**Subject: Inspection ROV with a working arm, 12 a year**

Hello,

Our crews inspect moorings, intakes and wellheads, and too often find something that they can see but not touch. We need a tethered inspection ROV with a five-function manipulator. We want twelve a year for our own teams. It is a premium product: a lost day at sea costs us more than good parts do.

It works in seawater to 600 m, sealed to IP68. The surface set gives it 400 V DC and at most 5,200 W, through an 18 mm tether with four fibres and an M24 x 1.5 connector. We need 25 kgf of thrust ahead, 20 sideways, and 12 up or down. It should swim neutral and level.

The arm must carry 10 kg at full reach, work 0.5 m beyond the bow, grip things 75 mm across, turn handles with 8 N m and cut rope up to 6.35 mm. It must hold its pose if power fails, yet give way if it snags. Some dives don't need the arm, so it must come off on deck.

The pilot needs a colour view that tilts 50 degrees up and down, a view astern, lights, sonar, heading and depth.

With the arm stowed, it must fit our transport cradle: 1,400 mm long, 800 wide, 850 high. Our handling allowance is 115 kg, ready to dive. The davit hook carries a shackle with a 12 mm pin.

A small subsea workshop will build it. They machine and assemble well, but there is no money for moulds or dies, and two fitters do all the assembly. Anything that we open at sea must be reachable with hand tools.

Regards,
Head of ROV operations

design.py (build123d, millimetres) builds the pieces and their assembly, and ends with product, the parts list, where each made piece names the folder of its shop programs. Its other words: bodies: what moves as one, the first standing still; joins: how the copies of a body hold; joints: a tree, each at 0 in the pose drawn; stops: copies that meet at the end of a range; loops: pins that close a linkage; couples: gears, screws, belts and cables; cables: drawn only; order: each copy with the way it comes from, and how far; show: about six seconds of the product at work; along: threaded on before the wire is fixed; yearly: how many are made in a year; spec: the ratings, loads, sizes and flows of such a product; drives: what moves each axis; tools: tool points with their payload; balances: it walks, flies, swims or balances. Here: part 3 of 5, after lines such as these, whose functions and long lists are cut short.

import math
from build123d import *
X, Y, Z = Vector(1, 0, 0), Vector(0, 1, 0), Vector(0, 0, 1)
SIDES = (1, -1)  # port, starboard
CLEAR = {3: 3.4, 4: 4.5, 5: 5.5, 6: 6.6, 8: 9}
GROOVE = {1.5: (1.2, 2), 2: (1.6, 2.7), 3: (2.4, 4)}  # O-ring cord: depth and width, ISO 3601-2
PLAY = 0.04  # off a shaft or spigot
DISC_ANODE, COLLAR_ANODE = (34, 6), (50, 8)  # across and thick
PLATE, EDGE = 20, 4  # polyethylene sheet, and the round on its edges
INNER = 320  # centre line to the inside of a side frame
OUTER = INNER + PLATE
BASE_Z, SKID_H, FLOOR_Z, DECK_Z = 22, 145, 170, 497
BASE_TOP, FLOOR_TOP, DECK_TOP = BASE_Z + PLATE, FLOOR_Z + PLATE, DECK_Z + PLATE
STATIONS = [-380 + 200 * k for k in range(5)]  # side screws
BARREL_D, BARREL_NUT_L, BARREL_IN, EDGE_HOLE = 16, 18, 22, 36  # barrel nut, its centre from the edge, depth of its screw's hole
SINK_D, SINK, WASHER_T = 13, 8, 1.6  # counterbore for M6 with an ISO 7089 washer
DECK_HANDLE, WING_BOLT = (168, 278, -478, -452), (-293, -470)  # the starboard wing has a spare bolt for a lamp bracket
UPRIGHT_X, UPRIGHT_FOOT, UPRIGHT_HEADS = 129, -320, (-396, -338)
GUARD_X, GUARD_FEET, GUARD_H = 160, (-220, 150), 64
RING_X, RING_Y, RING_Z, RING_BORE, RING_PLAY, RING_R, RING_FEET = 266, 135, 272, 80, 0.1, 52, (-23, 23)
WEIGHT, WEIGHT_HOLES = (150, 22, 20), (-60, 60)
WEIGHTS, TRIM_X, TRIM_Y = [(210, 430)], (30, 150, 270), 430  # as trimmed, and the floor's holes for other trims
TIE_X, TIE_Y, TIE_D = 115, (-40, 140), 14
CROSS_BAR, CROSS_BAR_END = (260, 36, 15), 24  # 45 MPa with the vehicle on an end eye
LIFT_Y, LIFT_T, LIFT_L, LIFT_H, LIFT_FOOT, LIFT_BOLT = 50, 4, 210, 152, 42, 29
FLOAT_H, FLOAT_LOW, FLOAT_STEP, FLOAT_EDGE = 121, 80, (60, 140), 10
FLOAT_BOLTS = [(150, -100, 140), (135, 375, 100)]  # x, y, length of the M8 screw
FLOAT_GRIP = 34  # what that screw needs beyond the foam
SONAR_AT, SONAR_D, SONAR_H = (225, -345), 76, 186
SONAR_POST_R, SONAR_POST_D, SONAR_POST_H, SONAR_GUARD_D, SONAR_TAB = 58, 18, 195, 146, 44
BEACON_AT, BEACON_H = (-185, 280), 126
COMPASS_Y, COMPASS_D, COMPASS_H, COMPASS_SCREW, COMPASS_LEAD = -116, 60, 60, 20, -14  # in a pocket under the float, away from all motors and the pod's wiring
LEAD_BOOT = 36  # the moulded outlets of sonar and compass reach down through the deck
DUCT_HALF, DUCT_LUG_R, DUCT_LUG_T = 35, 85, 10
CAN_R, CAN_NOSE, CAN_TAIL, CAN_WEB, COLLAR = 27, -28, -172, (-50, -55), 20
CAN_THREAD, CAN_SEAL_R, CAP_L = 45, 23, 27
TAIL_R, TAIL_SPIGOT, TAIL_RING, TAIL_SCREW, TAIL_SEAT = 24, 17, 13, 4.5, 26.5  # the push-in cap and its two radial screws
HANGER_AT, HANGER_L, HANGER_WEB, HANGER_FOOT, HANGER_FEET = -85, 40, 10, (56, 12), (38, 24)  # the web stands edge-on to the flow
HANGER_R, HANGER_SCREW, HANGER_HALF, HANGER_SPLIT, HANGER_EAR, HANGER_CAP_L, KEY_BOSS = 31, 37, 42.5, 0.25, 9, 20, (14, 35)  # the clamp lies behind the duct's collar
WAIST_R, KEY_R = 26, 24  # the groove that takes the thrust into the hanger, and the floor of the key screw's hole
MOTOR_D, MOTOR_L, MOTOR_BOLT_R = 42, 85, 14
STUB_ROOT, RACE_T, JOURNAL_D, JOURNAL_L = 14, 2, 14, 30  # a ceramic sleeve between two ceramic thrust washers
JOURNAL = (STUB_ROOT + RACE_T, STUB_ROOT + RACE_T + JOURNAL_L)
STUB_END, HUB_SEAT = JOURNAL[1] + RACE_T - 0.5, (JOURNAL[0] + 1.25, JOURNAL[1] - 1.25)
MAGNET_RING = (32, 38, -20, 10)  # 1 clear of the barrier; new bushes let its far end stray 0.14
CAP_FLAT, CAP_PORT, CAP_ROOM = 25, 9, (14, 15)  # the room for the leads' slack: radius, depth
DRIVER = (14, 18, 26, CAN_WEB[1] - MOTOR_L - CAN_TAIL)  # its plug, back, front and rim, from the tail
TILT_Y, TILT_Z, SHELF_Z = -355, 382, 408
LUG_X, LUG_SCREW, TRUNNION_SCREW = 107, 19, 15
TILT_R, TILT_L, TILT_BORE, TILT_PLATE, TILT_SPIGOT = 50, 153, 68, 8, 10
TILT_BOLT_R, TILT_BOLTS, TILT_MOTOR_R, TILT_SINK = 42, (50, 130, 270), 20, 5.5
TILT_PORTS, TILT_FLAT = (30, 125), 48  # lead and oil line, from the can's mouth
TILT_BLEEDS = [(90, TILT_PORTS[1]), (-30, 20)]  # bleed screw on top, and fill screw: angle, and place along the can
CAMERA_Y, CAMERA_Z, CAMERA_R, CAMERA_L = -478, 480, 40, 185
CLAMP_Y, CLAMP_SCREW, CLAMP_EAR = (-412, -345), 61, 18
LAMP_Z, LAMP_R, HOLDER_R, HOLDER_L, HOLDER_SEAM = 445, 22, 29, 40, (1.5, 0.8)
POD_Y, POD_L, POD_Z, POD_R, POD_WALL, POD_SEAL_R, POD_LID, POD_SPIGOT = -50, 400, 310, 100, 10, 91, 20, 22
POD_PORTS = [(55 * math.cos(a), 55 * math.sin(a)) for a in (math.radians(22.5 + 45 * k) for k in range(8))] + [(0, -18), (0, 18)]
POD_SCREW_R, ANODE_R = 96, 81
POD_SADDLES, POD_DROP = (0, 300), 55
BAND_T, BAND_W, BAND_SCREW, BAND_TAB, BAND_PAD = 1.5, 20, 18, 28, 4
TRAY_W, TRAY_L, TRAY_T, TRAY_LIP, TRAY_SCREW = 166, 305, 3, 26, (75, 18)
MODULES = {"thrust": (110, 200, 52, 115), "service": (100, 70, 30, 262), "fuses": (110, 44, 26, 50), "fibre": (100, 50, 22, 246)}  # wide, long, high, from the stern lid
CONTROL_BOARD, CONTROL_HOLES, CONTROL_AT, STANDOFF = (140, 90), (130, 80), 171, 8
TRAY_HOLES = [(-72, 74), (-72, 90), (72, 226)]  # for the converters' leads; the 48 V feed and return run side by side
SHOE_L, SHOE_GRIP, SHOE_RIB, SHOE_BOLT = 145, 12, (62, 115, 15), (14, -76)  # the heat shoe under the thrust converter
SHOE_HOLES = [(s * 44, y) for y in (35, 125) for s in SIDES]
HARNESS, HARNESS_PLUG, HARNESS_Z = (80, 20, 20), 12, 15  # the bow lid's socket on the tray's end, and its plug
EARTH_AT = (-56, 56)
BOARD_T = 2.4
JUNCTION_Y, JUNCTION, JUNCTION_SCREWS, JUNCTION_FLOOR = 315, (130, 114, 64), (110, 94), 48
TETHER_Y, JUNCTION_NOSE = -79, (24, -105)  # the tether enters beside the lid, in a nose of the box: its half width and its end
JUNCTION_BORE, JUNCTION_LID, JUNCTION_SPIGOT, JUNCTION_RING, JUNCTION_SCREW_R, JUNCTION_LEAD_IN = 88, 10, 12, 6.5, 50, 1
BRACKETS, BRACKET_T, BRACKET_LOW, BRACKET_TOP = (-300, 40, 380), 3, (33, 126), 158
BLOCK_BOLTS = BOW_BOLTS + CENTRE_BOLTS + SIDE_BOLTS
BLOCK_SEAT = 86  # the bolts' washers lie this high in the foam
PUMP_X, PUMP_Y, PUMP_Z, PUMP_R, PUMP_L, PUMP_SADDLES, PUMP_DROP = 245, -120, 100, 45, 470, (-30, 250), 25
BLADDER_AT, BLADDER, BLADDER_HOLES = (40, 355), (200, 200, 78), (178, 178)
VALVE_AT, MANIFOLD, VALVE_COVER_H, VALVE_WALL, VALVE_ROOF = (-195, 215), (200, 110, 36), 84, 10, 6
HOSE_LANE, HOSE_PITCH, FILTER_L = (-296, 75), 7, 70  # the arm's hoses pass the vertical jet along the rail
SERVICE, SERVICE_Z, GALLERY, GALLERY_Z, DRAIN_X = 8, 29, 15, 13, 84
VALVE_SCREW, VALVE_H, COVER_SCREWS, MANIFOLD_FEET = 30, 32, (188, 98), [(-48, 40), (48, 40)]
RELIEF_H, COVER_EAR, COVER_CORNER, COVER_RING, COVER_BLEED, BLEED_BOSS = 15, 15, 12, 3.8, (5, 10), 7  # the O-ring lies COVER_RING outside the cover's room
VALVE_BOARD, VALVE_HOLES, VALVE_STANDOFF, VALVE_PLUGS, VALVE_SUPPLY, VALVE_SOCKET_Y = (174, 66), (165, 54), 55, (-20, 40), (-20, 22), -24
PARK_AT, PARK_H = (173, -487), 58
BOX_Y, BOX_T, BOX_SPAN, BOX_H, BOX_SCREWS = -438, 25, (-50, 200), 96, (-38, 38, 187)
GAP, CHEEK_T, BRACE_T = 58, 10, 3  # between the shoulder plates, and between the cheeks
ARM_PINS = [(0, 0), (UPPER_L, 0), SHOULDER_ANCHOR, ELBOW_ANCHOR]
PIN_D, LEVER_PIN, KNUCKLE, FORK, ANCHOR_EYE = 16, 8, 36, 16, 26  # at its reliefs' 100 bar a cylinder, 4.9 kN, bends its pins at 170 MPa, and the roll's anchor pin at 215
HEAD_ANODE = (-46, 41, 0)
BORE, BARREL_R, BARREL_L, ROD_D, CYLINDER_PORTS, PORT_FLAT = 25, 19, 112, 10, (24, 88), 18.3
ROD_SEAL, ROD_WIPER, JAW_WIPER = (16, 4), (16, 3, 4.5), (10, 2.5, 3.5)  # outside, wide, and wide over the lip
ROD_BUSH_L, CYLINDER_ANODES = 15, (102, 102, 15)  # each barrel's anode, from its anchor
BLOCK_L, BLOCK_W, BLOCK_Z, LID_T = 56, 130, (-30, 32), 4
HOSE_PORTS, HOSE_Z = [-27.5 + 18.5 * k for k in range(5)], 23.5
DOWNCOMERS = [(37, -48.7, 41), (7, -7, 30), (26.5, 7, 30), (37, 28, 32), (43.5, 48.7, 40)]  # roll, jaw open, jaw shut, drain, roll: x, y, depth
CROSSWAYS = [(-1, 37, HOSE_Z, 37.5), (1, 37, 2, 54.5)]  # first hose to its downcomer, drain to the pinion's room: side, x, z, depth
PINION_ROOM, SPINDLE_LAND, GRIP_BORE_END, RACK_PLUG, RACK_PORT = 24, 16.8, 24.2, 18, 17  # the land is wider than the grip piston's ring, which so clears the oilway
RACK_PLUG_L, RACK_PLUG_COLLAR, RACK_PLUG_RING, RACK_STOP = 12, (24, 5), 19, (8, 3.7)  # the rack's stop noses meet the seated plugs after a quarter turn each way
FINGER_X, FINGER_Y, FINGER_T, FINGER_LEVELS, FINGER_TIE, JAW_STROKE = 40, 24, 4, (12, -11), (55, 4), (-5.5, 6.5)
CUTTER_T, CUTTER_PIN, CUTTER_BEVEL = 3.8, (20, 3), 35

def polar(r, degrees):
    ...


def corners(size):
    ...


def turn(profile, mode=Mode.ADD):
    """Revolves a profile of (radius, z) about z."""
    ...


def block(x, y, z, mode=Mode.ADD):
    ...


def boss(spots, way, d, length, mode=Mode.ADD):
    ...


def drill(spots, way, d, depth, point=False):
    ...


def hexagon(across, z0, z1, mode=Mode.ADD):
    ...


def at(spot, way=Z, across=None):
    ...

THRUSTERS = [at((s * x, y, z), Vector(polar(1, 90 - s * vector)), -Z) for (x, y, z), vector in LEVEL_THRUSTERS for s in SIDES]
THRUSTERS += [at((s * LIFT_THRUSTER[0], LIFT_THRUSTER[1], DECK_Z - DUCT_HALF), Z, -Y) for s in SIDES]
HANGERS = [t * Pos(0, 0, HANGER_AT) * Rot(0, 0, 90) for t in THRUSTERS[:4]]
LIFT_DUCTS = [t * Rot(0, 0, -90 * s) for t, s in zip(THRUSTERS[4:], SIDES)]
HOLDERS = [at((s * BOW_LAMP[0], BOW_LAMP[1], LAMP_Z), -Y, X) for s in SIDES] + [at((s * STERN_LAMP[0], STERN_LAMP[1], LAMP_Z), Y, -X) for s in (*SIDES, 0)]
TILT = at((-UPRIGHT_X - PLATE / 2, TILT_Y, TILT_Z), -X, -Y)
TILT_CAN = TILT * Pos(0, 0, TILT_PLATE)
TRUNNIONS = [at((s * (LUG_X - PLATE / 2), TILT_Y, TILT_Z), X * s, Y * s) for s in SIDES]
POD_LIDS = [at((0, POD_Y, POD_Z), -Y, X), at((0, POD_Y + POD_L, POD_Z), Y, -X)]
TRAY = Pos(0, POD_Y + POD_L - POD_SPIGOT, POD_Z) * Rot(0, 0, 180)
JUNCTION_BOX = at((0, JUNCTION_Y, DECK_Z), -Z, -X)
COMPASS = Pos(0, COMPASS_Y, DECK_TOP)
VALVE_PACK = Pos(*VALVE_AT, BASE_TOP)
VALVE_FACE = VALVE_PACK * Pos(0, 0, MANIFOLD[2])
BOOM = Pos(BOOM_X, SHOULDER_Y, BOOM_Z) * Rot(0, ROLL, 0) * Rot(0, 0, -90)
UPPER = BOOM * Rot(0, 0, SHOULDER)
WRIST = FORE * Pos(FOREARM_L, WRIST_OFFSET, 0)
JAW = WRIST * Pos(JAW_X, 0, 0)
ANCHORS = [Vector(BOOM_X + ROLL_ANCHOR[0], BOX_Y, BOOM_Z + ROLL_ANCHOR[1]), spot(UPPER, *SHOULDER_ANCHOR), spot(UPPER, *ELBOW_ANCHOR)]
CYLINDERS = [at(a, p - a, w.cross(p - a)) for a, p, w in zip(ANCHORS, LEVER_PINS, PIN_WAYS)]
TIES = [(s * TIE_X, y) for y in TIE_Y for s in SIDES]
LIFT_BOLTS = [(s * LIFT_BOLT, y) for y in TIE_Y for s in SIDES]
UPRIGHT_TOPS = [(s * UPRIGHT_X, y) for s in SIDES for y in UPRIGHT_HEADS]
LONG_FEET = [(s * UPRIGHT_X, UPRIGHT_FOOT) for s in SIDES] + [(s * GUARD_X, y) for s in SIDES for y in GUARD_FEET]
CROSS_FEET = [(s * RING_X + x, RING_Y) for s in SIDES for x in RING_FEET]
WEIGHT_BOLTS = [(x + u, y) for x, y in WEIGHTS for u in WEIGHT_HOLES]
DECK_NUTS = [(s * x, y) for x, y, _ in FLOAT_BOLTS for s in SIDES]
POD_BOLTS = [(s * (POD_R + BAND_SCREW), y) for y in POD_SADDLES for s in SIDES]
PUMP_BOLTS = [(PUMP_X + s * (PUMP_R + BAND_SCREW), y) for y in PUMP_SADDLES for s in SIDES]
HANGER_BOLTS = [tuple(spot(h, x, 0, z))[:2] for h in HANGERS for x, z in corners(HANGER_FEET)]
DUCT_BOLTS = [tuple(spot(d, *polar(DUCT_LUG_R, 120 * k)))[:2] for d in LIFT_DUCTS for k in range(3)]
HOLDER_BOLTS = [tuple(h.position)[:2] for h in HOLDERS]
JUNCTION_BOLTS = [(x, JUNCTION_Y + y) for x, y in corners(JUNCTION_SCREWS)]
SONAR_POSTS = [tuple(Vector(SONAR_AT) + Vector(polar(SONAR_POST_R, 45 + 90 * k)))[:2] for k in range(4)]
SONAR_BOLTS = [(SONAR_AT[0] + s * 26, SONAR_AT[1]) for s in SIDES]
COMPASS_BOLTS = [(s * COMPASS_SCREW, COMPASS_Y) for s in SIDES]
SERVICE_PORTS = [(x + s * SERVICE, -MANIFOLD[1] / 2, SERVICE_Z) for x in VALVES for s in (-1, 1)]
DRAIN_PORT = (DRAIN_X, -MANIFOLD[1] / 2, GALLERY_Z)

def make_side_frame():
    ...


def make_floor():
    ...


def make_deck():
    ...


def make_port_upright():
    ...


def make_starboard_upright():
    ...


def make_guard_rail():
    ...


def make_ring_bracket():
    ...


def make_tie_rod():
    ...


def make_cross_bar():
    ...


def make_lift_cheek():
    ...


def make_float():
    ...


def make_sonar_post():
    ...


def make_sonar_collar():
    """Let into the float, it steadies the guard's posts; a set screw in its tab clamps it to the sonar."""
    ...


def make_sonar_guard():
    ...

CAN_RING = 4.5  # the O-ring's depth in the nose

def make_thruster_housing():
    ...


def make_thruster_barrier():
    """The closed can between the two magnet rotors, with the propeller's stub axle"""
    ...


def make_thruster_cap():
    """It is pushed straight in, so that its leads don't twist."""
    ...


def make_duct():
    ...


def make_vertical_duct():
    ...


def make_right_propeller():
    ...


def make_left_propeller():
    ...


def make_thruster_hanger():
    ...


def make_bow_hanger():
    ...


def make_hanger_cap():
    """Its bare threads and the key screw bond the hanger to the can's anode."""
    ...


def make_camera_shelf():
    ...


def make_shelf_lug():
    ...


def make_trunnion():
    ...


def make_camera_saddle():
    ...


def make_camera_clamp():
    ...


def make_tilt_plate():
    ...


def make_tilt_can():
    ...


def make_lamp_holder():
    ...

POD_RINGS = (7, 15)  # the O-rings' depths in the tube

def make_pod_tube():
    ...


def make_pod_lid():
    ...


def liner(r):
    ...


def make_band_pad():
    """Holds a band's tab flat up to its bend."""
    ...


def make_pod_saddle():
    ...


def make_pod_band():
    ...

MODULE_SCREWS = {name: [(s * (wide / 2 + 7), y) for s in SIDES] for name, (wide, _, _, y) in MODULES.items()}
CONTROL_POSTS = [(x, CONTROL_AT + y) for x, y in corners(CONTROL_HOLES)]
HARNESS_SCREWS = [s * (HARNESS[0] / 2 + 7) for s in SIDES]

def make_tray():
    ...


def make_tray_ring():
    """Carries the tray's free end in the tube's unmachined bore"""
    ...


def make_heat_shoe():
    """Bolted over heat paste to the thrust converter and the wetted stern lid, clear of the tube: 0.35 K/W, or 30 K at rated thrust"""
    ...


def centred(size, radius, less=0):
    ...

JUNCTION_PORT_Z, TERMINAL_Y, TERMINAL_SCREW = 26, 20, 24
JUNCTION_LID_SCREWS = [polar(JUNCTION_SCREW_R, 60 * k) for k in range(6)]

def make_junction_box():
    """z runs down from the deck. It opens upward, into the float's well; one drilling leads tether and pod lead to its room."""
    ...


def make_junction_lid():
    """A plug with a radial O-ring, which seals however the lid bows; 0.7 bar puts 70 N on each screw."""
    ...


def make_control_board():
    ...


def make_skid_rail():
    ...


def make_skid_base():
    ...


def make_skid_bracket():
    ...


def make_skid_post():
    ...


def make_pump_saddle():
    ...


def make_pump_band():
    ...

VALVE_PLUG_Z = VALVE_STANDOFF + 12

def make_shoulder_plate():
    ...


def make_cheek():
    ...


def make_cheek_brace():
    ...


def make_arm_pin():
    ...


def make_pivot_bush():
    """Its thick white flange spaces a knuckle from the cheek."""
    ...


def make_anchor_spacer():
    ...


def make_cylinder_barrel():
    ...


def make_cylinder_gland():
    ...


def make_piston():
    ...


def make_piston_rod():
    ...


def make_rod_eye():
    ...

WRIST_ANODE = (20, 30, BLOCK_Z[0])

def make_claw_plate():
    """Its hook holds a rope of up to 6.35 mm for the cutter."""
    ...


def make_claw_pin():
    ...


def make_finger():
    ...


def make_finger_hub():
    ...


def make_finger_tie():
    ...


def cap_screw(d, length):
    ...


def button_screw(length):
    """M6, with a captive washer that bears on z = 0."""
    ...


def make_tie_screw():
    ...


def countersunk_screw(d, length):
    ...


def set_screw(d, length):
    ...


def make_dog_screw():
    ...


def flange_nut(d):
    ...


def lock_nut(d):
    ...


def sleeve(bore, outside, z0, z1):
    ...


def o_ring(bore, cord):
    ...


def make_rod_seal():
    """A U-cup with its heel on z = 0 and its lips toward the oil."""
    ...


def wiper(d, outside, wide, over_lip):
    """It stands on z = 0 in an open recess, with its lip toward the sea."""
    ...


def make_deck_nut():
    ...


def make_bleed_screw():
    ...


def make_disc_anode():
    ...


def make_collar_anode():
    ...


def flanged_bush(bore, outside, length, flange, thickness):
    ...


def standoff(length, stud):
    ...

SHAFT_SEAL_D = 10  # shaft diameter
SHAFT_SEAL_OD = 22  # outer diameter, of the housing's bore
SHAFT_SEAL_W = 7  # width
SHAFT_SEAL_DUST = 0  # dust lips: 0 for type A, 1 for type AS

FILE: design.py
def make_shaft_seal_seal():
    r, h, w = SHAFT_SEAL_D / 2, (SHAFT_SEAL_OD - SHAFT_SEAL_D) / 2, SHAFT_SEAL_W  # h is the room between shaft and housing
    ring = [(0.93, 0), (1, 0.1), (1, 0.9), (0.93, 1), (0.76, 1), (0.72, 0.95), (0.72, 0.28)]
    # the lip touches the shaft at 0.72 of the width: steep (45 deg) on the oil side, shallow (25 deg) on the air side
    lip = [(0.3, 0.28), (0.25, 0.42), (0.3, 0.56), (0.3, 0.76), (0.36, 0.8), (0.36, 0.88), (0.3, 0.95), (0.23, 0.95), (0, 0.72), (0.205, 0.28), (0.22, 0)]
    with BuildPart() as seal:
        with BuildSketch(Plane.XZ):
            with BuildLine():
                Polyline(*[(r + a * h, b * w) for a, b in ring], *[(r + a * w, b * w) for a, b in lip], close=True)
            make_face()
            with Locations((r + 0.34 * w, 0.66 * w)):
                Circle(0.07 * w)  # the garter spring, in its groove, a little to the air side of the edge
            if SHAFT_SEAL_DUST:
                with BuildLine():
                    Polyline(*[(r + a * w, b * w) for a, b in [(0.25, 0.02), (0.25, 0.2), (0, 0.1), (0, 0.04)]], close=True)
                make_face()
        revolve(axis=Axis.Z)
    return seal.part


PARALLEL_KEY_B = 3  # width
PARALLEL_KEY_H = 3  # height
PARALLEL_KEY_L = 16  # length over the round ends
PARALLEL_KEY_CHAMFER = 0.2  # chamfer of the long edges


def make_parallel_key_key():
    with BuildPart() as key:
        with BuildSketch():
            SlotOverall(PARALLEL_KEY_L, PARALLEL_KEY_B)
        extrude(amount=PARALLEL_KEY_H)
        chamfer(key.faces().sort_by(Axis.Z)[0].edges() + key.faces().sort_by(Axis.Z)[-1].edges(), PARALLEL_KEY_CHAMFER)
    return key.part


def make_barrel_nut():
    """Its slot lies along its thread."""
    with BuildPart() as nut:
        boss([(0, 0, PLATE / 2)], -Z, BARREL_D - 0.1, BARREL_NUT_L)
        chamfer(nut.edges().filter_by(GeomType.CIRCLE), 0.5)
        drill([(-BARREL_D / 2, 0, 0)], X, 6, BARREL_D)
        block((-BARREL_D, BARREL_D), (-0.8, 0.8), (PLATE / 2 - 2, PLATE), Mode.SUBTRACT)
    return nut.part


def fitting(thread, stub, across, hexagon_span, profile, bore=0):
    """A screw-in fitting that seats on z = 0."""
    with BuildPart() as part:
        turn([(bore / 2, -stub), (thread / 2, -stub), (thread / 2, 0), *profile, (bore / 2, profile[-1][1])])
        hexagon(across, *hexagon_span)
        if bore:
            drill([(0, 0)], Z, bore, profile[-1][1])
    return part.part


HOSE_END, PLUG_END, PENETRATOR_END, UNION_END, BANJO_END, BANJO_H = 38, 48, 20, 34, 20, 5  # where each lead leaves its fitting


def hose_tail(stub=6):
    return fitting(6, stub, 12, (9, 21), [(4.6, 0), (4.6, 4), (3.5, 4), (3.5, 10), (4.5, 10), (4.5, HOSE_END)], 2.5)


def make_supply_union():
    return fitting(16, 10, 19, (0, 8), [(7.5, 0), (7.5, UNION_END)], 7)


def make_oil_filter():
    with BuildPart() as case:
        add(fitting(16, 10, 22, (0, 12), [(10.8, 0), (10.8, FILTER_L)], 7))
        drill([(0, 0, FILTER_L)], -Z, 16, 13)
    return case.part


def make_bulkhead_connector():
    return fitting(16, 10, 20, (0, 7), [(8, 0), (8, 10), (11, 10), (11, 28), (8, 30), (5.5, PLUG_END)])


LONG_STUB = TILT_FLAT - TILT_BORE / 2  # right through the tilt can's tapped wall


def make_penetrator(stub=9):
    return fitting(10, stub, 13, (0, 7), [(5.5, 0), (5.5, 12), (4.5, PENETRATOR_END)])


def make_depth_sensor():
    return fitting(16, 10, 20, (0, 7), [(9, 0), (9, 22), (7, 24)])


def make_vent_plug():
    return fitting(16, 10, 20, (0, 7), [(6, 0), (6, 9)])


def make_tether_connector():
    return fitting(24, 14, 32, (0, 14), [(14, 0), (14, 70), (18, 70), (18, 105), (12, 110), (12, 122)])


def make_rack_plug():
    """Its collar seats hard on the block, over a ring in its face."""
    r, (collar, high), (depth, width) = RACK_PLUG / 2, RACK_PLUG_COLLAR, GROOVE[1.5]
    groove = RACK_PLUG_RING / 2 + (1.5 + width) / 2
    with BuildPart() as plug:
        turn([(0, -RACK_PLUG_L), (r, -RACK_PLUG_L), (r, depth), (groove, depth), (groove, 0), (collar / 2, 0), (collar / 2, high, 1), (0, high)])
        hexagon(8, high - 7, high, Mode.SUBTRACT)
    return plug.part


def make_banjo(d=5, stub=5):
    with BuildPart() as banjo:
        turn([(0, -stub), (d / 2, -stub), (d / 2, 0), (d / 2 + 2.2, 0), (d / 2 + 2.2, 10), (0, 10)])
        hexagon(8, 10, 13)
        boss([(0, 0, BANJO_H)], X, 7.5, BANJO_END)
        drill([(0, 0, -stub)], Z, 2.5, stub + 7)
        drill([(0, 0, BANJO_H)], X, 2, BANJO_END)
    return banjo.part


# ---------------------------------------------------------------- units as sold
def gear_motor(d, length, shaft, bolts, thread, pilot=0):
    """The case, from its flange at z = 0 backward."""
    with BuildPart() as case:
        boss([(0, 0)], -Z, d, length)
        if pilot:
            boss([(0, 0)], Z, pilot - PLAY, 3)
        drill([(0, 0, -12)], Z, shaft + PLAY, 20)
        drill([(0, 0, -12)], Z, shaft + 4, 4)
        drill(bolts, -Z, thread, 9)
    return case.part


THRUSTER_MOTOR_BOLTS = [polar(MOTOR_BOLT_R, 90 * k) for k in range(4)]
TILT_MOTOR_BOLTS = [polar(TILT_MOTOR_R, 45 + 90 * k) for k in range(4)]
TILT_SHAFT, KEY_SEAT = 40, at((3.2, 0, 29), X, Z)


def make_thruster_motor_shaft():
    with BuildPart() as shaft:
        turn([(0, -11.8), (5.8, -11.8), (5.8, -8.2), (4, -8.2), (4, 24.5), (3.5, 25), (0, 25)])
        block((3, 5), (-4, 4), (8, 25), Mode.SUBTRACT)
    return shaft.part


def make_thruster_driver():
    """Wired to the motor and bonded on its tail on the bench."""
    socket, back, front, rim = DRIVER
    with BuildPart() as driver:
        turn([(0, back), (MOTOR_D / 2, back), (MOTOR_D / 2, rim), (16, rim), (16, front), (0, front)])
        block((-5.5, 5.5), (-11.5, -4.5), (socket, back))
    return driver.part


def make_tilt_motor_shaft():
    with BuildPart() as shaft:
        turn([(0, -11.8), (6.8, -11.8), (6.8, -8.2), (4.99, -8.2), (4.99, TILT_SHAFT - 1.5), (4.2, TILT_SHAFT), (0, TILT_SHAFT)])
        with BuildSketch(Plane(KEY_SEAT)):
            SlotOverall(PARALLEL_KEY_L, PARALLEL_KEY_B)
        extrude(amount=PARALLEL_KEY_H, mode=Mode.SUBTRACT)
    return shaft.part


def make_inner_magnet_rotor():
    with BuildPart() as rotor:
        turn([(0, -47), (8, -47), (8, -21), (13, -21), (13, 9), (0, 9)])
        with BuildSketch(Plane.XY.offset(-47)):
            Circle(4.02)
            split(bisect_by=Plane.YZ.offset(3.02), keep=Keep.BOTTOM)
        extrude(amount=18, mode=Mode.SUBTRACT)
    return rotor.part


def make_colour_camera():
    with BuildPart() as camera:
        turn([(0, -12), (14, -12), (17, -8), (27, -8), (29, -6), (40, -6), (40, -1), (41, 0), (50, 0, 2), (50, -14), (47, -16), (47, -50, 2), (CAMERA_R, -50), (CAMERA_R, -CAMERA_L, 4),
              (8, -CAMERA_L), (8, -CAMERA_L - 20), (0, -CAMERA_L - 20)])
    return camera.part


LAMP_FACE, LAMP_TAIL = 48, -52


def make_lamp():
    r = LAMP_R - 0.05
    with BuildPart() as lamp:
        turn([(0, LAMP_FACE - 12), (9, LAMP_FACE - 12), (17, LAMP_FACE - 5), (19, LAMP_FACE - 5), (19, LAMP_FACE), (26, LAMP_FACE, 2), (26, HOLDER_L / 2 + 6), (24, HOLDER_L / 2 + 4), (24, HOLDER_L / 2), (r, HOLDER_L / 2),
              (r, -34, 4), (7, -34), (7, LAMP_TAIL), (0, LAMP_TAIL)])
        drill([(*polar(22, 60 * k), LAMP_FACE) for k in range(6)], -Z, 3, 2)
        boss([(*polar(25, 125), LAMP_FACE - 8)], Vector(polar(1, 125)), 7, 5)  # the bezel's lock screw
    return lamp.part


def make_stern_camera():
    r = LAMP_R - 0.05
    with BuildPart() as camera:
        turn([(0, 42), (17, 42), (18, 45), (24, 45, 2), (24, HOLDER_L / 2), (r, HOLDER_L / 2), (r, -24, 2), (0, -24)])
    return camera.part


def make_sonar():
    r = SONAR_D / 2
    with BuildPart() as sonar:
        turn([(0, -LEAD_BOOT), (7, -LEAD_BOOT), (7, 0), (r - 2, 0), (r - 2, 125), (r, 127), (r, 140), (r - 1, 141), (r - 1, SONAR_H, 6), (0, SONAR_H)])
        drill([Vector(p) - Vector(SONAR_AT) for p in SONAR_BOLTS], Z, 6, 18)
    return sonar.part


def make_heading_sensor():
    """Its lead leaves off centre, so it fits the deck one way only."""
    with BuildPart() as compass:
        turn([(0, 0), (COMPASS_D / 2, 0), (COMPASS_D / 2, COMPASS_H, 4), (0, COMPASS_H)])
        boss([(0, COMPASS_LEAD)], -Z, 14, LEAD_BOOT)
        drill([(s * COMPASS_SCREW, 0) for s in SIDES], Z, 6, 18)
    return compass.part


def make_beacon():
    with BuildPart() as beacon:
        turn([(0, 0), (27, 0), (27, BEACON_H), (0, BEACON_H)])
        drill([(0, 0)], Z, 6, 18)
    return beacon.part


def make_beacon_head():
    with BuildPart() as head:
        turn([(0, BEACON_H), (25, BEACON_H), (25, BEACON_H + 40, 12), (0, BEACON_H + 40)])
    return head.part


def make_compensator():
    r = RING_BORE / 2 - RING_PLAY
    with BuildPart() as compensator:
        turn([(0, -85), (4, -85), (4, -65), (r, -65, 5), (r, 65, 5), (4, 65), (4, 85), (0, 85)])
    return compensator.part


def module(wide, long, high, _=None):
    """A cased module with a screw ear at each side."""
    with BuildPart() as case:
        extrude(centred((wide, long), 2), high)
        extrude(centred((wide + 26, min(long, 24) - 4), 2), 3)
        drill([(s * (wide / 2 + 7), 0) for s in SIDES], Z, CLEAR[4], 3)
    return case.part


SHOE_SCREWS = [(x, y - MODULES["thrust"][3], MODULES["thrust"][2]) for x, y in SHOE_HOLES]


def make_thrust_converter():
    with BuildPart() as converter:
        add(module(*MODULES["thrust"]))
        drill(SHOE_SCREWS, -Z, 4, 10)
    return converter.part


def make_harness_connector():
    with BuildPart() as connector:
        add(module(*HARNESS))
        extrude(centred(HARNESS, 3, 1), HARNESS[2] + HARNESS_PLUG)
    return connector.part


def make_trim_weight():
    with BuildPart() as weight:
        extrude(centred(WEIGHT, 4), WEIGHT[2])
        drill([(x, 0) for x in WEIGHT_HOLES], Z, 7, WEIGHT[2])
    return weight.part


def make_power_unit():
    body, half = PUMP_R + 1.5, PLATE / 2 + 0.2
    waists = [(r, y - PUMP_Y + z) for y in PUMP_SADDLES for r, z in ((body, -half), (PUMP_R, -half), (PUMP_R, half), (body, half))]
    with BuildPart() as unit:
        turn([(0, -30), (8, -30), (8, 0), (body, 0, 4), *waists, (body, PUMP_L - 70), (PUMP_R - 4, PUMP_L - 70), (PUMP_R - 4, PUMP_L, 4), (0, PUMP_L)])
        boss([(0, s * 20, PUMP_L) for s in SIDES], Z, 16, 25)
    return unit.part


BLADDER_PORTS = [(0, y, BLADDER[2] + 12) for y in (-30, 30)]


def make_bladder():
    with BuildPart() as bladder:
        extrude(centred(BLADDER, 55, 6), BLADDER[2])
        fillet(bladder.edges().group_by(Axis.Z)[-1], 50)
        extrude(centred(BLADDER, 4), 5)
        drill(corners(BLADDER_HOLES), Z, CLEAR[6], 5)
        for (x, y, z), way in zip(BLADDER_PORTS, (-Y, Y)):
            boss([(x, y, z + 9)], -Z, 18, 24)
            boss([(x, y, z)], way, 13, 25)
    return bladder.part


def valve_body(high):
    with BuildPart() as valve:
        extrude(centred((28, 72), 3), high)
        drill([(0, s * VALVE_SCREW) for s in SIDES], Z, CLEAR[4], high)
    return valve.part


# ---------------------------------------------------------------- places of repeated parts
def above(spots, z):
    return [Pos(x, y, z) for x, y in spots]


def below(spots, z):
    return [at((x, y, z), -Z, X) for x, y in spots]


def lengthwise(x, y=0, z=0):
    """A plate that stands along the keel, centred on x."""
    return at((x - PLATE / 2, y, z), X, Y)


def athwart(x, y, z):
    """A plate that stands across the keel, centred on y."""
    return at((x, y + PLATE / 2, z), -Y, X)


def both_faces(frame, spots, z):
    return [frame * at((*p, s * z), Z * s, X) for s in SIDES for p in spots]


def side_nuts(z):
    return [Pos(s * (INNER - BARREL_IN), y, z + PLATE / 2) for s in SIDES for y in STATIONS]


def side_screws(*levels):
    return [at((s * OUTER, y, z + PLATE / 2), X * s) for s in SIDES for z in levels for y in STATIONS]


FLIP = Rot(0, 180, 0)
CAPS = [t * Pos(0, 0, CAN_TAIL) * Rot(0, 0, 180 if k < 2 else 0) for k, t in enumerate(THRUSTERS)]  # the bow pair's leads leave upward
PENETRATORS = [c * at((CAP_FLAT, 0, -CAP_PORT), X, Y) for c in CAPS] + [TILT_CAN * at((0, -TILT_FLAT, TILT_PORTS[0]), -Y)]
TILT_MOTOR = TILT * Pos(0, 0, TILT_PLATE + TILT_SPIGOT) * Rot(180, 0, 0)
BOW_PORTS, STERN_PORTS = ([lid * Pos(*p, POD_LID) for p in POD_PORTS] for lid in POD_LIDS)
EARTHS = [lid * at((*EARTH_AT, -POD_SPIGOT), -Z) for lid in POD_LIDS[::-1]]
JUNCTION_PORT = JUNCTION_BOX * at((0, JUNCTION_NOSE[1], JUNCTION_PORT_Z), -Y)
VALVE_PORTS = [VALVE_FACE * at((x, MANIFOLD[1] / 2, VALVE_PLUG_Z), Y) for x in VALVE_PLUGS]
INSTRUMENT_PORTS = [BOW_PORTS[k] for k in (0, 1, 2, 3, 8, 9)] + [STERN_PORTS[k] for k in (1, 2, 9)]
POWER_PORTS = BOW_PORTS[4:8] + [STERN_PORTS[4], STERN_PORTS[7], VALVE_PORTS[1]]
HARNESS_SEAT = TRAY * at((0, TRAY_L, HARNESS_Z), Y, -X)
BLEEDS = [JUNCTION_BOX * at((0, 0, -JUNCTION_LID), -Z), VALVE_FACE * Pos(*COVER_BLEED, VALVE_COVER_H + BLEED_BOSS), *[TILT_CAN * at((*polar(TILT_FLAT, a), z), polar(1, a)) for a, z in TILT_BLEEDS]]
DISC_ANODES = [c * at((0, 0, -CAP_L), -Z) for c in CAPS] + [VALVE_PACK * at((-MANIFOLD[0] / 2, 0, MANIFOLD[2] / 2), -X), BOOM * at(HEAD_ANODE, Y), WRIST * at(WRIST_ANODE, -Z)]
COLLAR_ANODES = [c * Pos(0, 0, z) for c, z in zip(CYLINDERS, CYLINDER_ANODES)]
CUTTER = JAW * Pos(FINGER_X, -FINGER_Y, -FINGER_LEVELS[0] - FINGER_T - CUTTER_T)
WRIST_FITTINGS = [WRIST * at((0, y, HOSE_Z), -X, Y) for y in HOSE_PORTS]
OILWAY_MOUTHS = [WRIST * Pos(x, y, BLOCK_Z[1]) for x, y, _ in DOWNCOMERS] + [WRIST * at((x, s * BLOCK_W / 2, z), Y * s) for s, x, z, _ in CROSSWAYS]
MANIFOLD_FITTINGS = [VALVE_PACK * at(p, -Y, Z) for p in SERVICE_PORTS + [DRAIN_PORT]]
OIL_FITTINGS = [JUNCTION_BOX * at((JUNCTION_NOSE[0], TETHER_Y, JUNCTION_PORT_Z), X), TILT_CAN * at((0, -TILT_FLAT, TILT_PORTS[1]), -Y)]
GALLERY_MOUTHS = [VALVE_PACK * at((MANIFOLD[0] / 2, s * GALLERY, GALLERY_Z), X, Y) for s in SIDES]
UNIONS = [GALLERY_MOUTHS[0] * Pos(0, 0, FILTER_L), GALLERY_MOUTHS[1]]
BANJO_WAYS = [(180, 164), (-17, 163), (17, 30)]  # from each cylinder's axis
BANJOS = [c * at((PORT_FLAT, 0, z), X, Z) * Rot(0, 0, -a) for c, pair in zip(CYLINDERS, BANJO_WAYS) for z, a in zip(CYLINDER_PORTS, pair)]
UNDER_TRAY = ("thrust", "service")
MODULE_PLACES = {name: TRAY * Pos(0, size[3], 0) * (Pos(0, 0, -TRAY_T) * FLIP if name in UNDER_TRAY else Pos()) for name, size in MODULES.items()}
CONTROL = TRAY * Pos(0, CONTROL_AT, STANDOFF)
VALVE_DRIVER = VALVE_FACE * Pos(0, 0, VALVE_STANDOFF)
TERMINAL = JUNCTION_BOX * Pos(0, TERMINAL_Y, JUNCTION_FLOOR) * FLIP
COMPENSATOR = at((-RING_X, RING_Y, RING_Z), Y)
PUMP = at((PUMP_X, PUMP_Y, PUMP_Z), Y, -X)
BAG = Pos(*BLADDER_AT, BASE_TOP)
CAMERA = at((0, CAMERA_Y, CAMERA_Z), -Y)
CLAMP_SEATS = above([(s * CLAMP_SCREW, y) for y in CLAMP_Y for s in SIDES], CAMERA_Z + CLAMP_EAR)
PARK_SEAT = Pos(*PARK_AT, BASE_TOP + PARK_H - SINK)
FLOAT_SEATS = [Pos(s * x, y, DECK_TOP + length - FLOAT_GRIP) for x, y, length in FLOAT_BOLTS for s in SIDES]
BLOCK_SEATS = above(BLOCK_BOLTS, BASE_TOP + BLOCK_SEAT)
BRACKET_BOLTS = [(s, y + t * BRACKET_LOW[0]) for s in SIDES for y in BRACKETS for t in SIDES]

ANCHOR_ENDS = [at(ANCHORS[0] + Y * s * (GAP / 2 + BOX_T), Y * s) for s in SIDES]
CHEEK_SEATS = both_faces(UPPER, ARM_PINS, GAP / 2 + CHEEK_T + BRACE_T)
WASHER, WIDE_WASHER, THIN_WASHER = Pos(0, 0, WASHER_T), Pos(0, 0, 2), Pos(0, 0, 1)
JUNCTION_SEATS = [JUNCTION_BOX * p for p in below(JUNCTION_LID_SCREWS, -JUNCTION_LID)]
COVER_SEATS = [VALVE_FACE * p for p in above(corners(COVER_SCREWS), COVER_EAR)]
POD_SEATS = [lid * Pos(*polar(POD_SCREW_R, 60 * k), POD_LID) for lid in POD_LIDS for k in range(6)]
RIGHT_HANDED = (0, 3, 4)

if __name__ == "__main__":
    side_frame, guard_rail, ring_bracket, tie_rod, cross_bar, lift_cheek = make_side_frame(), make_guard_rail(), make_ring_bracket(), make_tie_rod(), make_cross_bar(), make_lift_cheek()
    housing, barrier, thruster_cap, duct, vertical_duct = make_thruster_housing(), make_thruster_barrier(), make_thruster_cap(), make_duct(), make_vertical_duct()
    right_propeller, left_propeller, bow_hanger, stern_hanger, hanger_cap = make_right_propeller(), make_left_propeller(), make_bow_hanger(), make_thruster_hanger(), make_hanger_cap()
    motor, motor_shaft, inner_rotor = gear_motor(MOTOR_D, MOTOR_L, 8, THRUSTER_MOTOR_BOLTS, 3, 22), make_thruster_motor_shaft(), make_inner_magnet_rotor()
    magnet_ring, propeller_bush, driver, can_ring = sleeve(*MAGNET_RING), flanged_bush(JOURNAL_D, JOURNAL_D + 2, 12, 22, 1), make_thruster_driver(), o_ring(42.5, 2)
    journal, race, disc_anode, collar_anode, bleed_screw, deck_nut = sleeve(10, JOURNAL_D - PLAY, *JOURNAL), sleeve(10, 24, 0, RACE_T), make_disc_anode(), make_collar_anode(), make_bleed_screw(), make_deck_nut()
    lug, trunnion, camera_saddle, camera_clamp, holder = make_shelf_lug(), make_trunnion(), make_camera_saddle(), make_camera_clamp(), make_lamp_holder()
    lamp, lamp_window, emitter, tilt_bush = make_lamp(), sleeve(0, 37.9, LAMP_FACE - 5, LAMP_FACE - 1), sleeve(0, 17, LAMP_FACE - 12, LAMP_FACE - 9), flanged_bush(20, 23, 21, 30, 1.5)
    pod_lid, pod_saddle, pod_band, pod_ring, anode, sonar_post = make_pod_lid(), make_pod_saddle(), make_pod_band(), o_ring(177, 3), sleeve(6.6, 26, 0, 15), make_sonar_post()
    skid_rail, bracket, skid_post, pump_saddle, pump_band = make_skid_rail(), make_skid_bracket(), make_skid_post(), make_pump_saddle(), make_pump_band()
    shoulder_plate, cheek, brace, arm_pin, pivot_bush, spacer = make_shoulder_plate(), make_cheek(), make_cheek_brace(), make_arm_pin(), make_pivot_bush(), make_anchor_spacer()
    barrel, gland, piston, piston_rod, eye, boom_bush = make_cylinder_barrel(), make_cylinder_gland(), make_piston(), make_piston_rod(), make_rod_eye(), flanged_bush(30, 34, 26, 42, 2)
    claw_plate, claw_pin, finger, finger_hub, finger_tie = make_claw_plate(), make_claw_pin(), make_finger(), make_finger_hub(), make_finger_tie()
    barrel_nut, connector, penetrator, hose_fitting, union, banjo = make_barrel_nut(), make_bulkhead_connector(), make_penetrator(), hose_tail(), make_supply_union(), make_banjo()
    valve, weight, rack_plug, short_standoff, long_standoff = valve_body(VALVE_H), make_trim_weight(), make_rack_plug(), standoff(STANDOFF, 5), standoff(VALVE_STANDOFF, 6)
    bore_ring, gland_ring, rack_ring, spindle_ring = o_ring(21.5, 2), o_ring(23, 2), o_ring(11.5, 1.5), o_ring(13.5, 1.5)
    rod_seal, rod_wiper, plug_ring, vent_plug = make_rod_seal(), wiper(ROD_D, *ROD_WIPER), o_ring(RACK_PLUG_RING, 1.5), make_vent_plug()
    lever_pin, cross_pin, tie_screw = sleeve(0, LEVER_PIN, 0, 35), sleeve(0, LEVER_PIN, 0, 40), make_tie_screw()
    frame_screw, upright_screw, short_screw, deck_screw = (button_screw(length) for length in (50, 45, 35, 30))
    grommet, lid_screw, holder_set_screw, nut6, nut8 = flanged_bush(10, 12, 5, 14, 1), countersunk_screw(5, 12), set_screw(5, 6), flange_nut(6), flange_nut(8)
    washer5, washer6, washer8, wide_washer6, wide_washer8 = sleeve(5.3, 10, 0, 1), sleeve(6.4, 12, 0, 1.6), sleeve(8.4, 16, 0, 1.6), sleeve(6.4, 18, 0, 1.6), sleeve(8.4, 24, 0, 2)
    dog_screw, oilway_plug, bonded_seal, thin_nut, oil_nipple = make_dog_screw(), set_screw(5, 5), sleeve(4.1, 7, 0, 1), lock_nut(6), hose_tail(12)
    band_pad, pod_liner, pump_liner, relief_block, port_banjo = make_band_pad(), liner(POD_R), liner(PUMP_R), valve_body(RELIEF_H), make_banjo(6, 9)
    hub_washer, toothed_washer, eye_bush, rod_bush = sleeve(5.3, 15, 0, 1.2), sleeve(4.3, 8, 0, 0.5), sleeve(PIN_D + 0.06, PIN_D + 2, -12.5, 12.5), sleeve(ROD_D + 0.03, ROD_D + 2, 0, ROD_BUSH_L)
    cap = {(d, length): cap_screw(d, length) for d, lengths in {3: (6, 8, 12), 4: (6, 8, 20, 30, 55), 5: (12, 20, 25), 6: (16, 25, 35, 70, 80, 100, 130), 8: (30, 35, 40, 100, 120, 140)}.items() for length in lengths}

    assembly = Compound(children=[
        Pos(0, 0, BASE_Z) * make_skid_base(),  # Skid base-1
        Pos(0, 0, FLOOR_Z) * make_floor(),  # Floor-1
        Pos(0, 0, DECK_Z) * make_deck(),  # Deck-1
        *[lengthwise(s * (INNER + PLATE / 2)) * side_frame for s in SIDES],  # Side frame
        *[p * barrel_nut for p in side_nuts(FLOOR_Z)],  # Floor barrel nut
        *[p * barrel_nut for p in side_nuts(DECK_Z)],  # Deck barrel nut
        *[p * frame_screw for p in side_screws(FLOOR_Z, DECK_Z)],  # Side screw
        lengthwise(UPRIGHT_X) * make_port_upright(),  # Port upright-1
        lengthwise(-UPRIGHT_X) * make_starboard_upright(),  # Starboard upright-1
        *[lengthwise(s * GUARD_X, 0, FLOOR_TOP) * guard_rail for s in SIDES],  # Guard rail
        *[athwart(s * RING_X, RING_Y, RING_Z) * ring_bracket for s in SIDES],  # Ring bracket
        *[at((*p, FLOOR_TOP + BARREL_IN), way, Z) * barrel_nut for feet, way in ((LONG_FEET, X), (CROSS_FEET, -Y)) for p in feet],  # Lower barrel nut
        *[p * frame_screw for p in below(LONG_FEET + CROSS_FEET, FLOOR_Z)],  # Floor screw
        *[at((*p, DECK_Z - BARREL_IN), X, Z) * barrel_nut for p in UPRIGHT_TOPS],  # Upper barrel nut
        *[p * upright_screw for p in above(UPRIGHT_TOPS, DECK_TOP - SINK)],  # Upright screw
        *[p * weight for p in above(WEIGHTS, FLOOR_TOP)],  # Trim weight
        *[p * frame_screw for p in above(WEIGHT_BOLTS, FLOOR_TOP + WEIGHT[2])],  # Trim screw
        *[p * nut6 for p in below(WEIGHT_BOLTS + POD_BOLTS, FLOOR_Z)],  # Floor nut
        *[p * tie_rod for p in above(TIES, FLOOR_TOP)],  # Tie rod
        *[Pos(0, y, DECK_Z - CROSS_BAR[2]) * cross_bar for y in TIE_Y],  # Cross bar
        *[p * washer8 for p in below(TIES, FLOOR_Z)],  # Tie washer
        *[p * WASHER * tie_screw for p in below(TIES, FLOOR_Z)],  # Lower tie screw
        *[p * cap[8, 30] for p in above(TIES, DECK_Z)],  # Upper tie screw
        *[Pos(0, LIFT_Y, DECK_TOP) * Rot(0, 0, a) * lift_cheek for a in (0, 180)],  # Lift cheek
        *[p * cap[8, 40] for p in above(LIFT_BOLTS, DECK_TOP + LIFT_T)],  # Lift screw
        Pos(0, 0, DECK_TOP) * make_float(),  # Float-1
        *[p * wide_washer8 for p in FLOAT_SEATS + BLOCK_SEATS],  # Wide washer
        *[p * WIDE_WASHER * cap[8, 140] for p in FLOAT_SEATS[:2]],  # Fore deck bolt
        *[p * WIDE_WASHER * cap[8, 100] for p in FLOAT_SEATS[2:]],  # Aft deck bolt
        *[p * deck_nut for p in above(DECK_NUTS, DECK_Z)],  # Deck nut
        Pos(*SONAR_AT, DECK_TOP) * make_sonar(),  # Sonar-1
        *[p * sonar_post for p in above(SONAR_POSTS, DECK_TOP)],  # Sonar post
        Pos(*SONAR_AT, DECK_TOP + FLOAT_H - PLATE) * make_sonar_collar(),  # Sonar collar-1
        Pos(*SONAR_AT, DECK_TOP + FLOAT_H - PLATE / 2) * at((SONAR_D / 2 + 10, 0, 0), X) * set_screw(6, 12),  # Sonar set screw-1
        Pos(*SONAR_AT, DECK_TOP + SONAR_POST_H) * make_sonar_guard(),  # Sonar guard-1
        *[p * short_screw for p in above(SONAR_POSTS, DECK_TOP + SONAR_POST_H + PLATE)],  # Guard screw
        Pos(*BEACON_AT, DECK_TOP) * make_beacon(),  # Beacon-1
        Pos(*BEACON_AT, DECK_TOP) * make_beacon_head(),  # Beacon head-1
        COMPASS * make_heading_sensor(),  # Heading sensor-1
        *[p * short_screw for p in below(SONAR_POSTS + SONAR_BOLTS + COMPASS_BOLTS + [BEACON_AT], DECK_Z)],  # Instrument screw

        *[t * housing for t in THRUSTERS],  # Thruster housing
        *[t * barrier for t in THRUSTERS],  # Thruster barrier
        *[c * thruster_cap for c in CAPS],  # Thruster cap
        *[t * Pos(0, 0, CAN_NOSE - CAN_RING) * can_ring for t in THRUSTERS],  # Barrier O-ring
        *[c * Pos(0, 0, TAIL_RING) * can_ring for c in CAPS],  # Cap O-ring
        *[c * at((0, s * TAIL_SEAT, TAIL_SCREW), Y * s) * cap[3, 8] for c in CAPS for s in SIDES],  # Tail screw
        *[t * Pos(0, 0, CAN_WEB[1]) * motor for t in THRUSTERS],  # Thruster motor
        *[t * Pos(0, 0, CAN_WEB[1]) * motor_shaft for t in THRUSTERS],  # Thruster motor shaft
        *[t * Pos(*p, CAN_WEB[0]) * cap[3, 12] for t in THRUSTERS for p in THRUSTER_MOTOR_BOLTS],  # Web screw
        *[t * inner_rotor for t in THRUSTERS],  # Inner magnet
        *[t * magnet_ring for t in THRUSTERS],  # Outer magnet
        *[t * at((0, 0, z), way) * propeller_bush for t in THRUSTERS for z, way in zip(HUB_SEAT, (-Z, Z))],  # Hub bush
        *[t * journal for t in THRUSTERS],  # Stub sleeve
        *[t * Pos(0, 0, z) * race for t in THRUSTERS for z in (STUB_ROOT, JOURNAL[1])],  # Thrust washer
        *[t * right_propeller for k, t in enumerate(THRUSTERS) if k in RIGHT_HANDED],  # Right propeller
        *[t * left_propeller for k, t in enumerate(THRUSTERS) if k not in RIGHT_HANDED],  # Left propeller
        *[t * Pos(0, 0, JOURNAL[1] + RACE_T) * hub_washer for t in THRUSTERS],  # Hub washer
        *[t * Pos(0, 0, JOURNAL[1] + RACE_T + 1.2) * cap[5, 12] for t in THRUSTERS],  # Hub screw
        *[c * driver for c in CAPS],  # Thruster driver
        *[p * penetrator for p in PENETRATORS[:6]],  # Penetrator
        *[t * duct for t in THRUSTERS[:4]],  # Duct
        *[t * vertical_duct for t in LIFT_DUCTS],  # Vertical duct
        *[h * bow_hanger for h in HANGERS[:2]],  # Bow hanger
        *[h * stern_hanger for h in HANGERS[2:]],  # Thruster hanger
        *[h * Rot(0, 0, 180) * hanger_cap for h in HANGERS],  # Hanger cap
        *[p * deck_screw for p in above(HANGER_BOLTS, DECK_TOP - SINK)],  # Hanger screw
        *[h * at((s * HANGER_SCREW, -HANGER_EAR, 0), -Y) * cap[5, 20] for h in HANGERS for s in SIDES],  # Hanger cap screw
        *[t * at((KEY_R + 3, 0, HANGER_AT), X) * dog_screw for t in THRUSTERS[:4]],  # Key screw
        *[p * short_screw for p in above(DUCT_BOLTS, DECK_TOP - SINK)],  # Duct screw
        *[p * nut6 for p in below(DUCT_BOLTS, DECK_Z - DUCT_LUG_T)],  # Duct nut

        Pos(0, 0, SHELF_Z) * make_camera_shelf(),  # Camera shelf-1
        *[lengthwise(s * LUG_X, TILT_Y, TILT_Z) * lug for s in SIDES],  # Shelf lug
        *[Pos(s * LUG_X, TILT_Y + t * LUG_SCREW, SHELF_Z + PLATE) * short_screw for s in SIDES for t in SIDES],  # Lug screw
        *[t * trunnion for t in TRUNNIONS],  # Trunnion
        *[t * at((s * TRUNNION_SCREW, 0, -4), -Z) * cap[5, 20] for t in TRUNNIONS for s in SIDES],  # Trunnion screw
        *[at((s * (UPRIGHT_X - PLATE / 2), TILT_Y, TILT_Z), X * -s) * tilt_bush for s in SIDES],  # Tilt bush
        *[athwart(0, y, CAMERA_Z) * camera_saddle for y in CLAMP_Y],  # Camera saddle
        *[athwart(0, y, CAMERA_Z) * camera_clamp for y in CLAMP_Y],  # Camera clamp
        *[p * washer6 for p in CLAMP_SEATS],  # Clamp washer
        *[p * WASHER * cap[6, 100] for p in CLAMP_SEATS],  # Clamp screw
        *[at((s * CLAMP_SCREW, y, SHELF_Z), -Z) * nut6 for y in CLAMP_Y for s in SIDES],  # Clamp nut
        CAMERA * make_colour_camera(),  # Colour camera-1
        CAMERA * sleeve(0, 79.9, -6, -1),  # Camera window-1
        TILT * make_tilt_plate(),  # Tilt plate-1
        TILT_CAN * make_tilt_can(),  # Tilt can-1
        TILT_CAN * Pos(0, 0, TILT_SPIGOT - 5) * o_ring(64.5, 2),  # Tilt O-ring-1
        TILT * make_shaft_seal_seal(),  # Tilt shaft seal-1
        TILT_MOTOR * gear_motor(52, 115, 10, TILT_MOTOR_BOLTS, 4),  # Tilt motor-1
        TILT_MOTOR * make_tilt_motor_shaft(),  # Tilt motor shaft-1
        TILT_MOTOR * KEY_SEAT * make_parallel_key_key(),  # Parallel key-1
        *[TILT * at((*p, TILT_SINK), -Z) * bonded_seal for p in TILT_MOTOR_BOLTS],  # Bonded washer
        *[TILT * at((*p, TILT_SINK - 1), -Z) * cap[4, 20] for p in TILT_MOTOR_BOLTS],  # Tilt flange screw
        PENETRATORS[6] * make_penetrator(LONG_STUB),  # Tilt penetrator-1
        *[TILT * at((*polar(TILT_BOLT_R, a), SINK - PLATE), -Z) * short_screw for a in TILT_BOLTS],  # Tilt can screw
        *[h * holder for h in HOLDERS],  # Lamp holder
        *[p * deck_screw for p in above(HOLDER_BOLTS + JUNCTION_BOLTS, DECK_TOP - SINK)],  # Deck screw
        *[p * short_screw for p in above([WING_BOLT], DECK_TOP)],  # Spare screw
        *[p * nut6 for p in below([WING_BOLT], DECK_Z)],  # Spare nut
        *[h * at((0, -LAMP_R - 5.95, 0), -Y) * holder_set_screw for h in HOLDERS],  # Holder set screw
        *[h * lamp for h in HOLDERS[:4]],  # Lamp
        *[h * lamp_window for h in HOLDERS[:4]],  # Lamp window
        *[h * emitter for h in HOLDERS[:4]],  # Lamp emitter
        HOLDERS[4] * make_stern_camera(),  # Stern camera-1

        at((0, POD_Y, POD_Z), Y, X) * make_pod_tube(),  # Pod tube-1
        *[p * pod_lid for p in POD_LIDS],  # Pod lid
        *[p * Pos(0, 0, -z) * pod_ring for p in POD_LIDS for z in POD_RINGS],  # Pod O-ring
        *[p * toothed_washer for p in POD_SEATS],  # Toothed washer
        *[p * Pos(0, 0, 0.5) * cap[4, 30] for p in POD_SEATS],  # Pod screw
        *[p * Pos(0, ANODE_R, POD_LID) * anode for p in POD_LIDS],  # Anode
        *[p * Pos(0, ANODE_R, POD_LID + 15) * cap[6, 25] for p in POD_LIDS],  # Anode screw
        *[p * disc_anode for p in DISC_ANODES],  # Disc anode
        *[p * Pos(0, 0, DISC_ANODE[1]) * lid_screw for p in DISC_ANODES],  # Disc anode screw
        *[p * connector for p in INSTRUMENT_PORTS],  # Bulkhead connector
        *[p * connector for p in POWER_PORTS],  # Power connector
        *[p * connector for p in (STERN_PORTS[0], VALVE_PORTS[0])],  # Skid connector
        *[p * connector for p in (STERN_PORTS[3], JUNCTION_PORT)],  # Hybrid connector
        STERN_PORTS[5] * make_depth_sensor(),  # Depth sensor-1
        *[STERN_PORTS[k] * vent_plug for k in (6, 8)],  # Vent plug
        *[at((0, y, POD_Z), -Y, X) * pod_saddle for y in POD_SADDLES],  # Pod saddle
        *[at((0, y, POD_Z), -Y, X) * pod_band for y in POD_SADDLES],  # Pod band
        *[at((0, y, POD_Z), -Y, X) * pod_liner for y in POD_SADDLES],  # Pod liner
        *[p * band_pad for p in above(POD_BOLTS, POD_Z - POD_DROP + BAND_T) + above(PUMP_BOLTS, PUMP_Z - PUMP_DROP + BAND_T)],  # Band pad
        *[p * cap[6, 100] for p in above(POD_BOLTS, POD_Z - POD_DROP + BAND_T + BAND_PAD)],  # Pod band screw
        TRAY * make_tray(),  # Tray-1
        *[TRAY * Pos(*p) * grommet for p in TRAY_HOLES],  # Grommet
        TRAY * at((0, TRAY_L, 0), Y, -X) * make_tray_ring(),  # Tray ring-1
        *[TRAY * at((s * TRAY_SCREW[0], y, TRAY_SCREW[1]), way) * cap[5, 12] for y, way in ((TRAY_T, Y), (TRAY_L - TRAY_T, -Y)) for s in SIDES],  # Tray screw
        MODULE_PLACES["thrust"] * make_thrust_converter(),  # Thrust converter-1
        TRAY * make_heat_shoe(),  # Heat shoe-1
        *[TRAY * at((s * SHOE_BOLT[0], SHOE_RIB[1], SHOE_BOLT[1]), Y) * cap[6, 130] for s in SIDES],  # Shoe bolt
        *[MODULE_PLACES["thrust"] * Pos(x, y, z + SHOE_GRIP) * cap[4, 20] for x, y, z in SHOE_SCREWS],  # Shoe screw
        *[p * sleeve(4.3, 14, 0, 1) for p in EARTHS],  # Earth lug
        *[p * THIN_WASHER * cap[4, 8] for p in EARTHS],  # Earth screw
        MODULE_PLACES["service"] * module(*MODULES["service"]),  # Service converter-1
        MODULE_PLACES["fuses"] * module(*MODULES["fuses"]),  # Fuse block-1
        MODULE_PLACES["fibre"] * module(*MODULES["fibre"]),  # Fibre multiplexer-1
        *[MODULE_PLACES[name] * Pos(x, 0, 3) * cap[4, 6] for name, pair in MODULE_SCREWS.items() for x, _ in pair],  # Module screw
        HARNESS_SEAT * make_harness_connector(),  # Harness connector-1
        *[HARNESS_SEAT * Pos(x, 0, 3) * cap[4, 6] for x in HARNESS_SCREWS],  # Harness screw
        *[TRAY * Pos(*p) * short_standoff for p in CONTROL_POSTS],  # Short standoff
        CONTROL * make_control_board(),  # Control board-1
        *[b * Pos(*p, BOARD_T) * cap[3, 6] for b, holes in ((CONTROL, CONTROL_HOLES), (VALVE_DRIVER, VALVE_HOLES)) for p in corners(holes)],  # Board screw
        JUNCTION_BOX * make_junction_box(),  # Junction box-1
        JUNCTION_BOX * Pos(0, 0, JUNCTION_RING) * o_ring(82.5, 3),  # Junction O-ring-1
        JUNCTION_BOX * make_junction_lid(),  # Junction lid-1
        *[p * washer5 for p in JUNCTION_SEATS],  # Junction washer
        *[p * THIN_WASHER * cap[5, 25] for p in JUNCTION_SEATS],  # Junction screw
        *[p * bleed_screw for p in BLEEDS],  # Bleed screw
        TERMINAL * module(2 * TERMINAL_SCREW - 14, 16, 16),  # Terminal block-1
        *[TERMINAL * Pos(s * TERMINAL_SCREW, 0, 3) * cap[4, 8] for s in SIDES],  # Terminal screw
        Pos(0, JUNCTION_Y + TETHER_Y, DECK_Z) * make_tether_connector(),  # Tether connector-1
        COMPENSATOR * make_compensator(),  # Compensator-1
        Pos(-RING_X, RING_Y, RING_Z + RING_R - RING_PLAY) * set_screw(6, 12),  # Ring set screw-1

        *[lengthwise(s * (INNER + PLATE / 2)) * skid_rail for s in SIDES],  # Skid rail
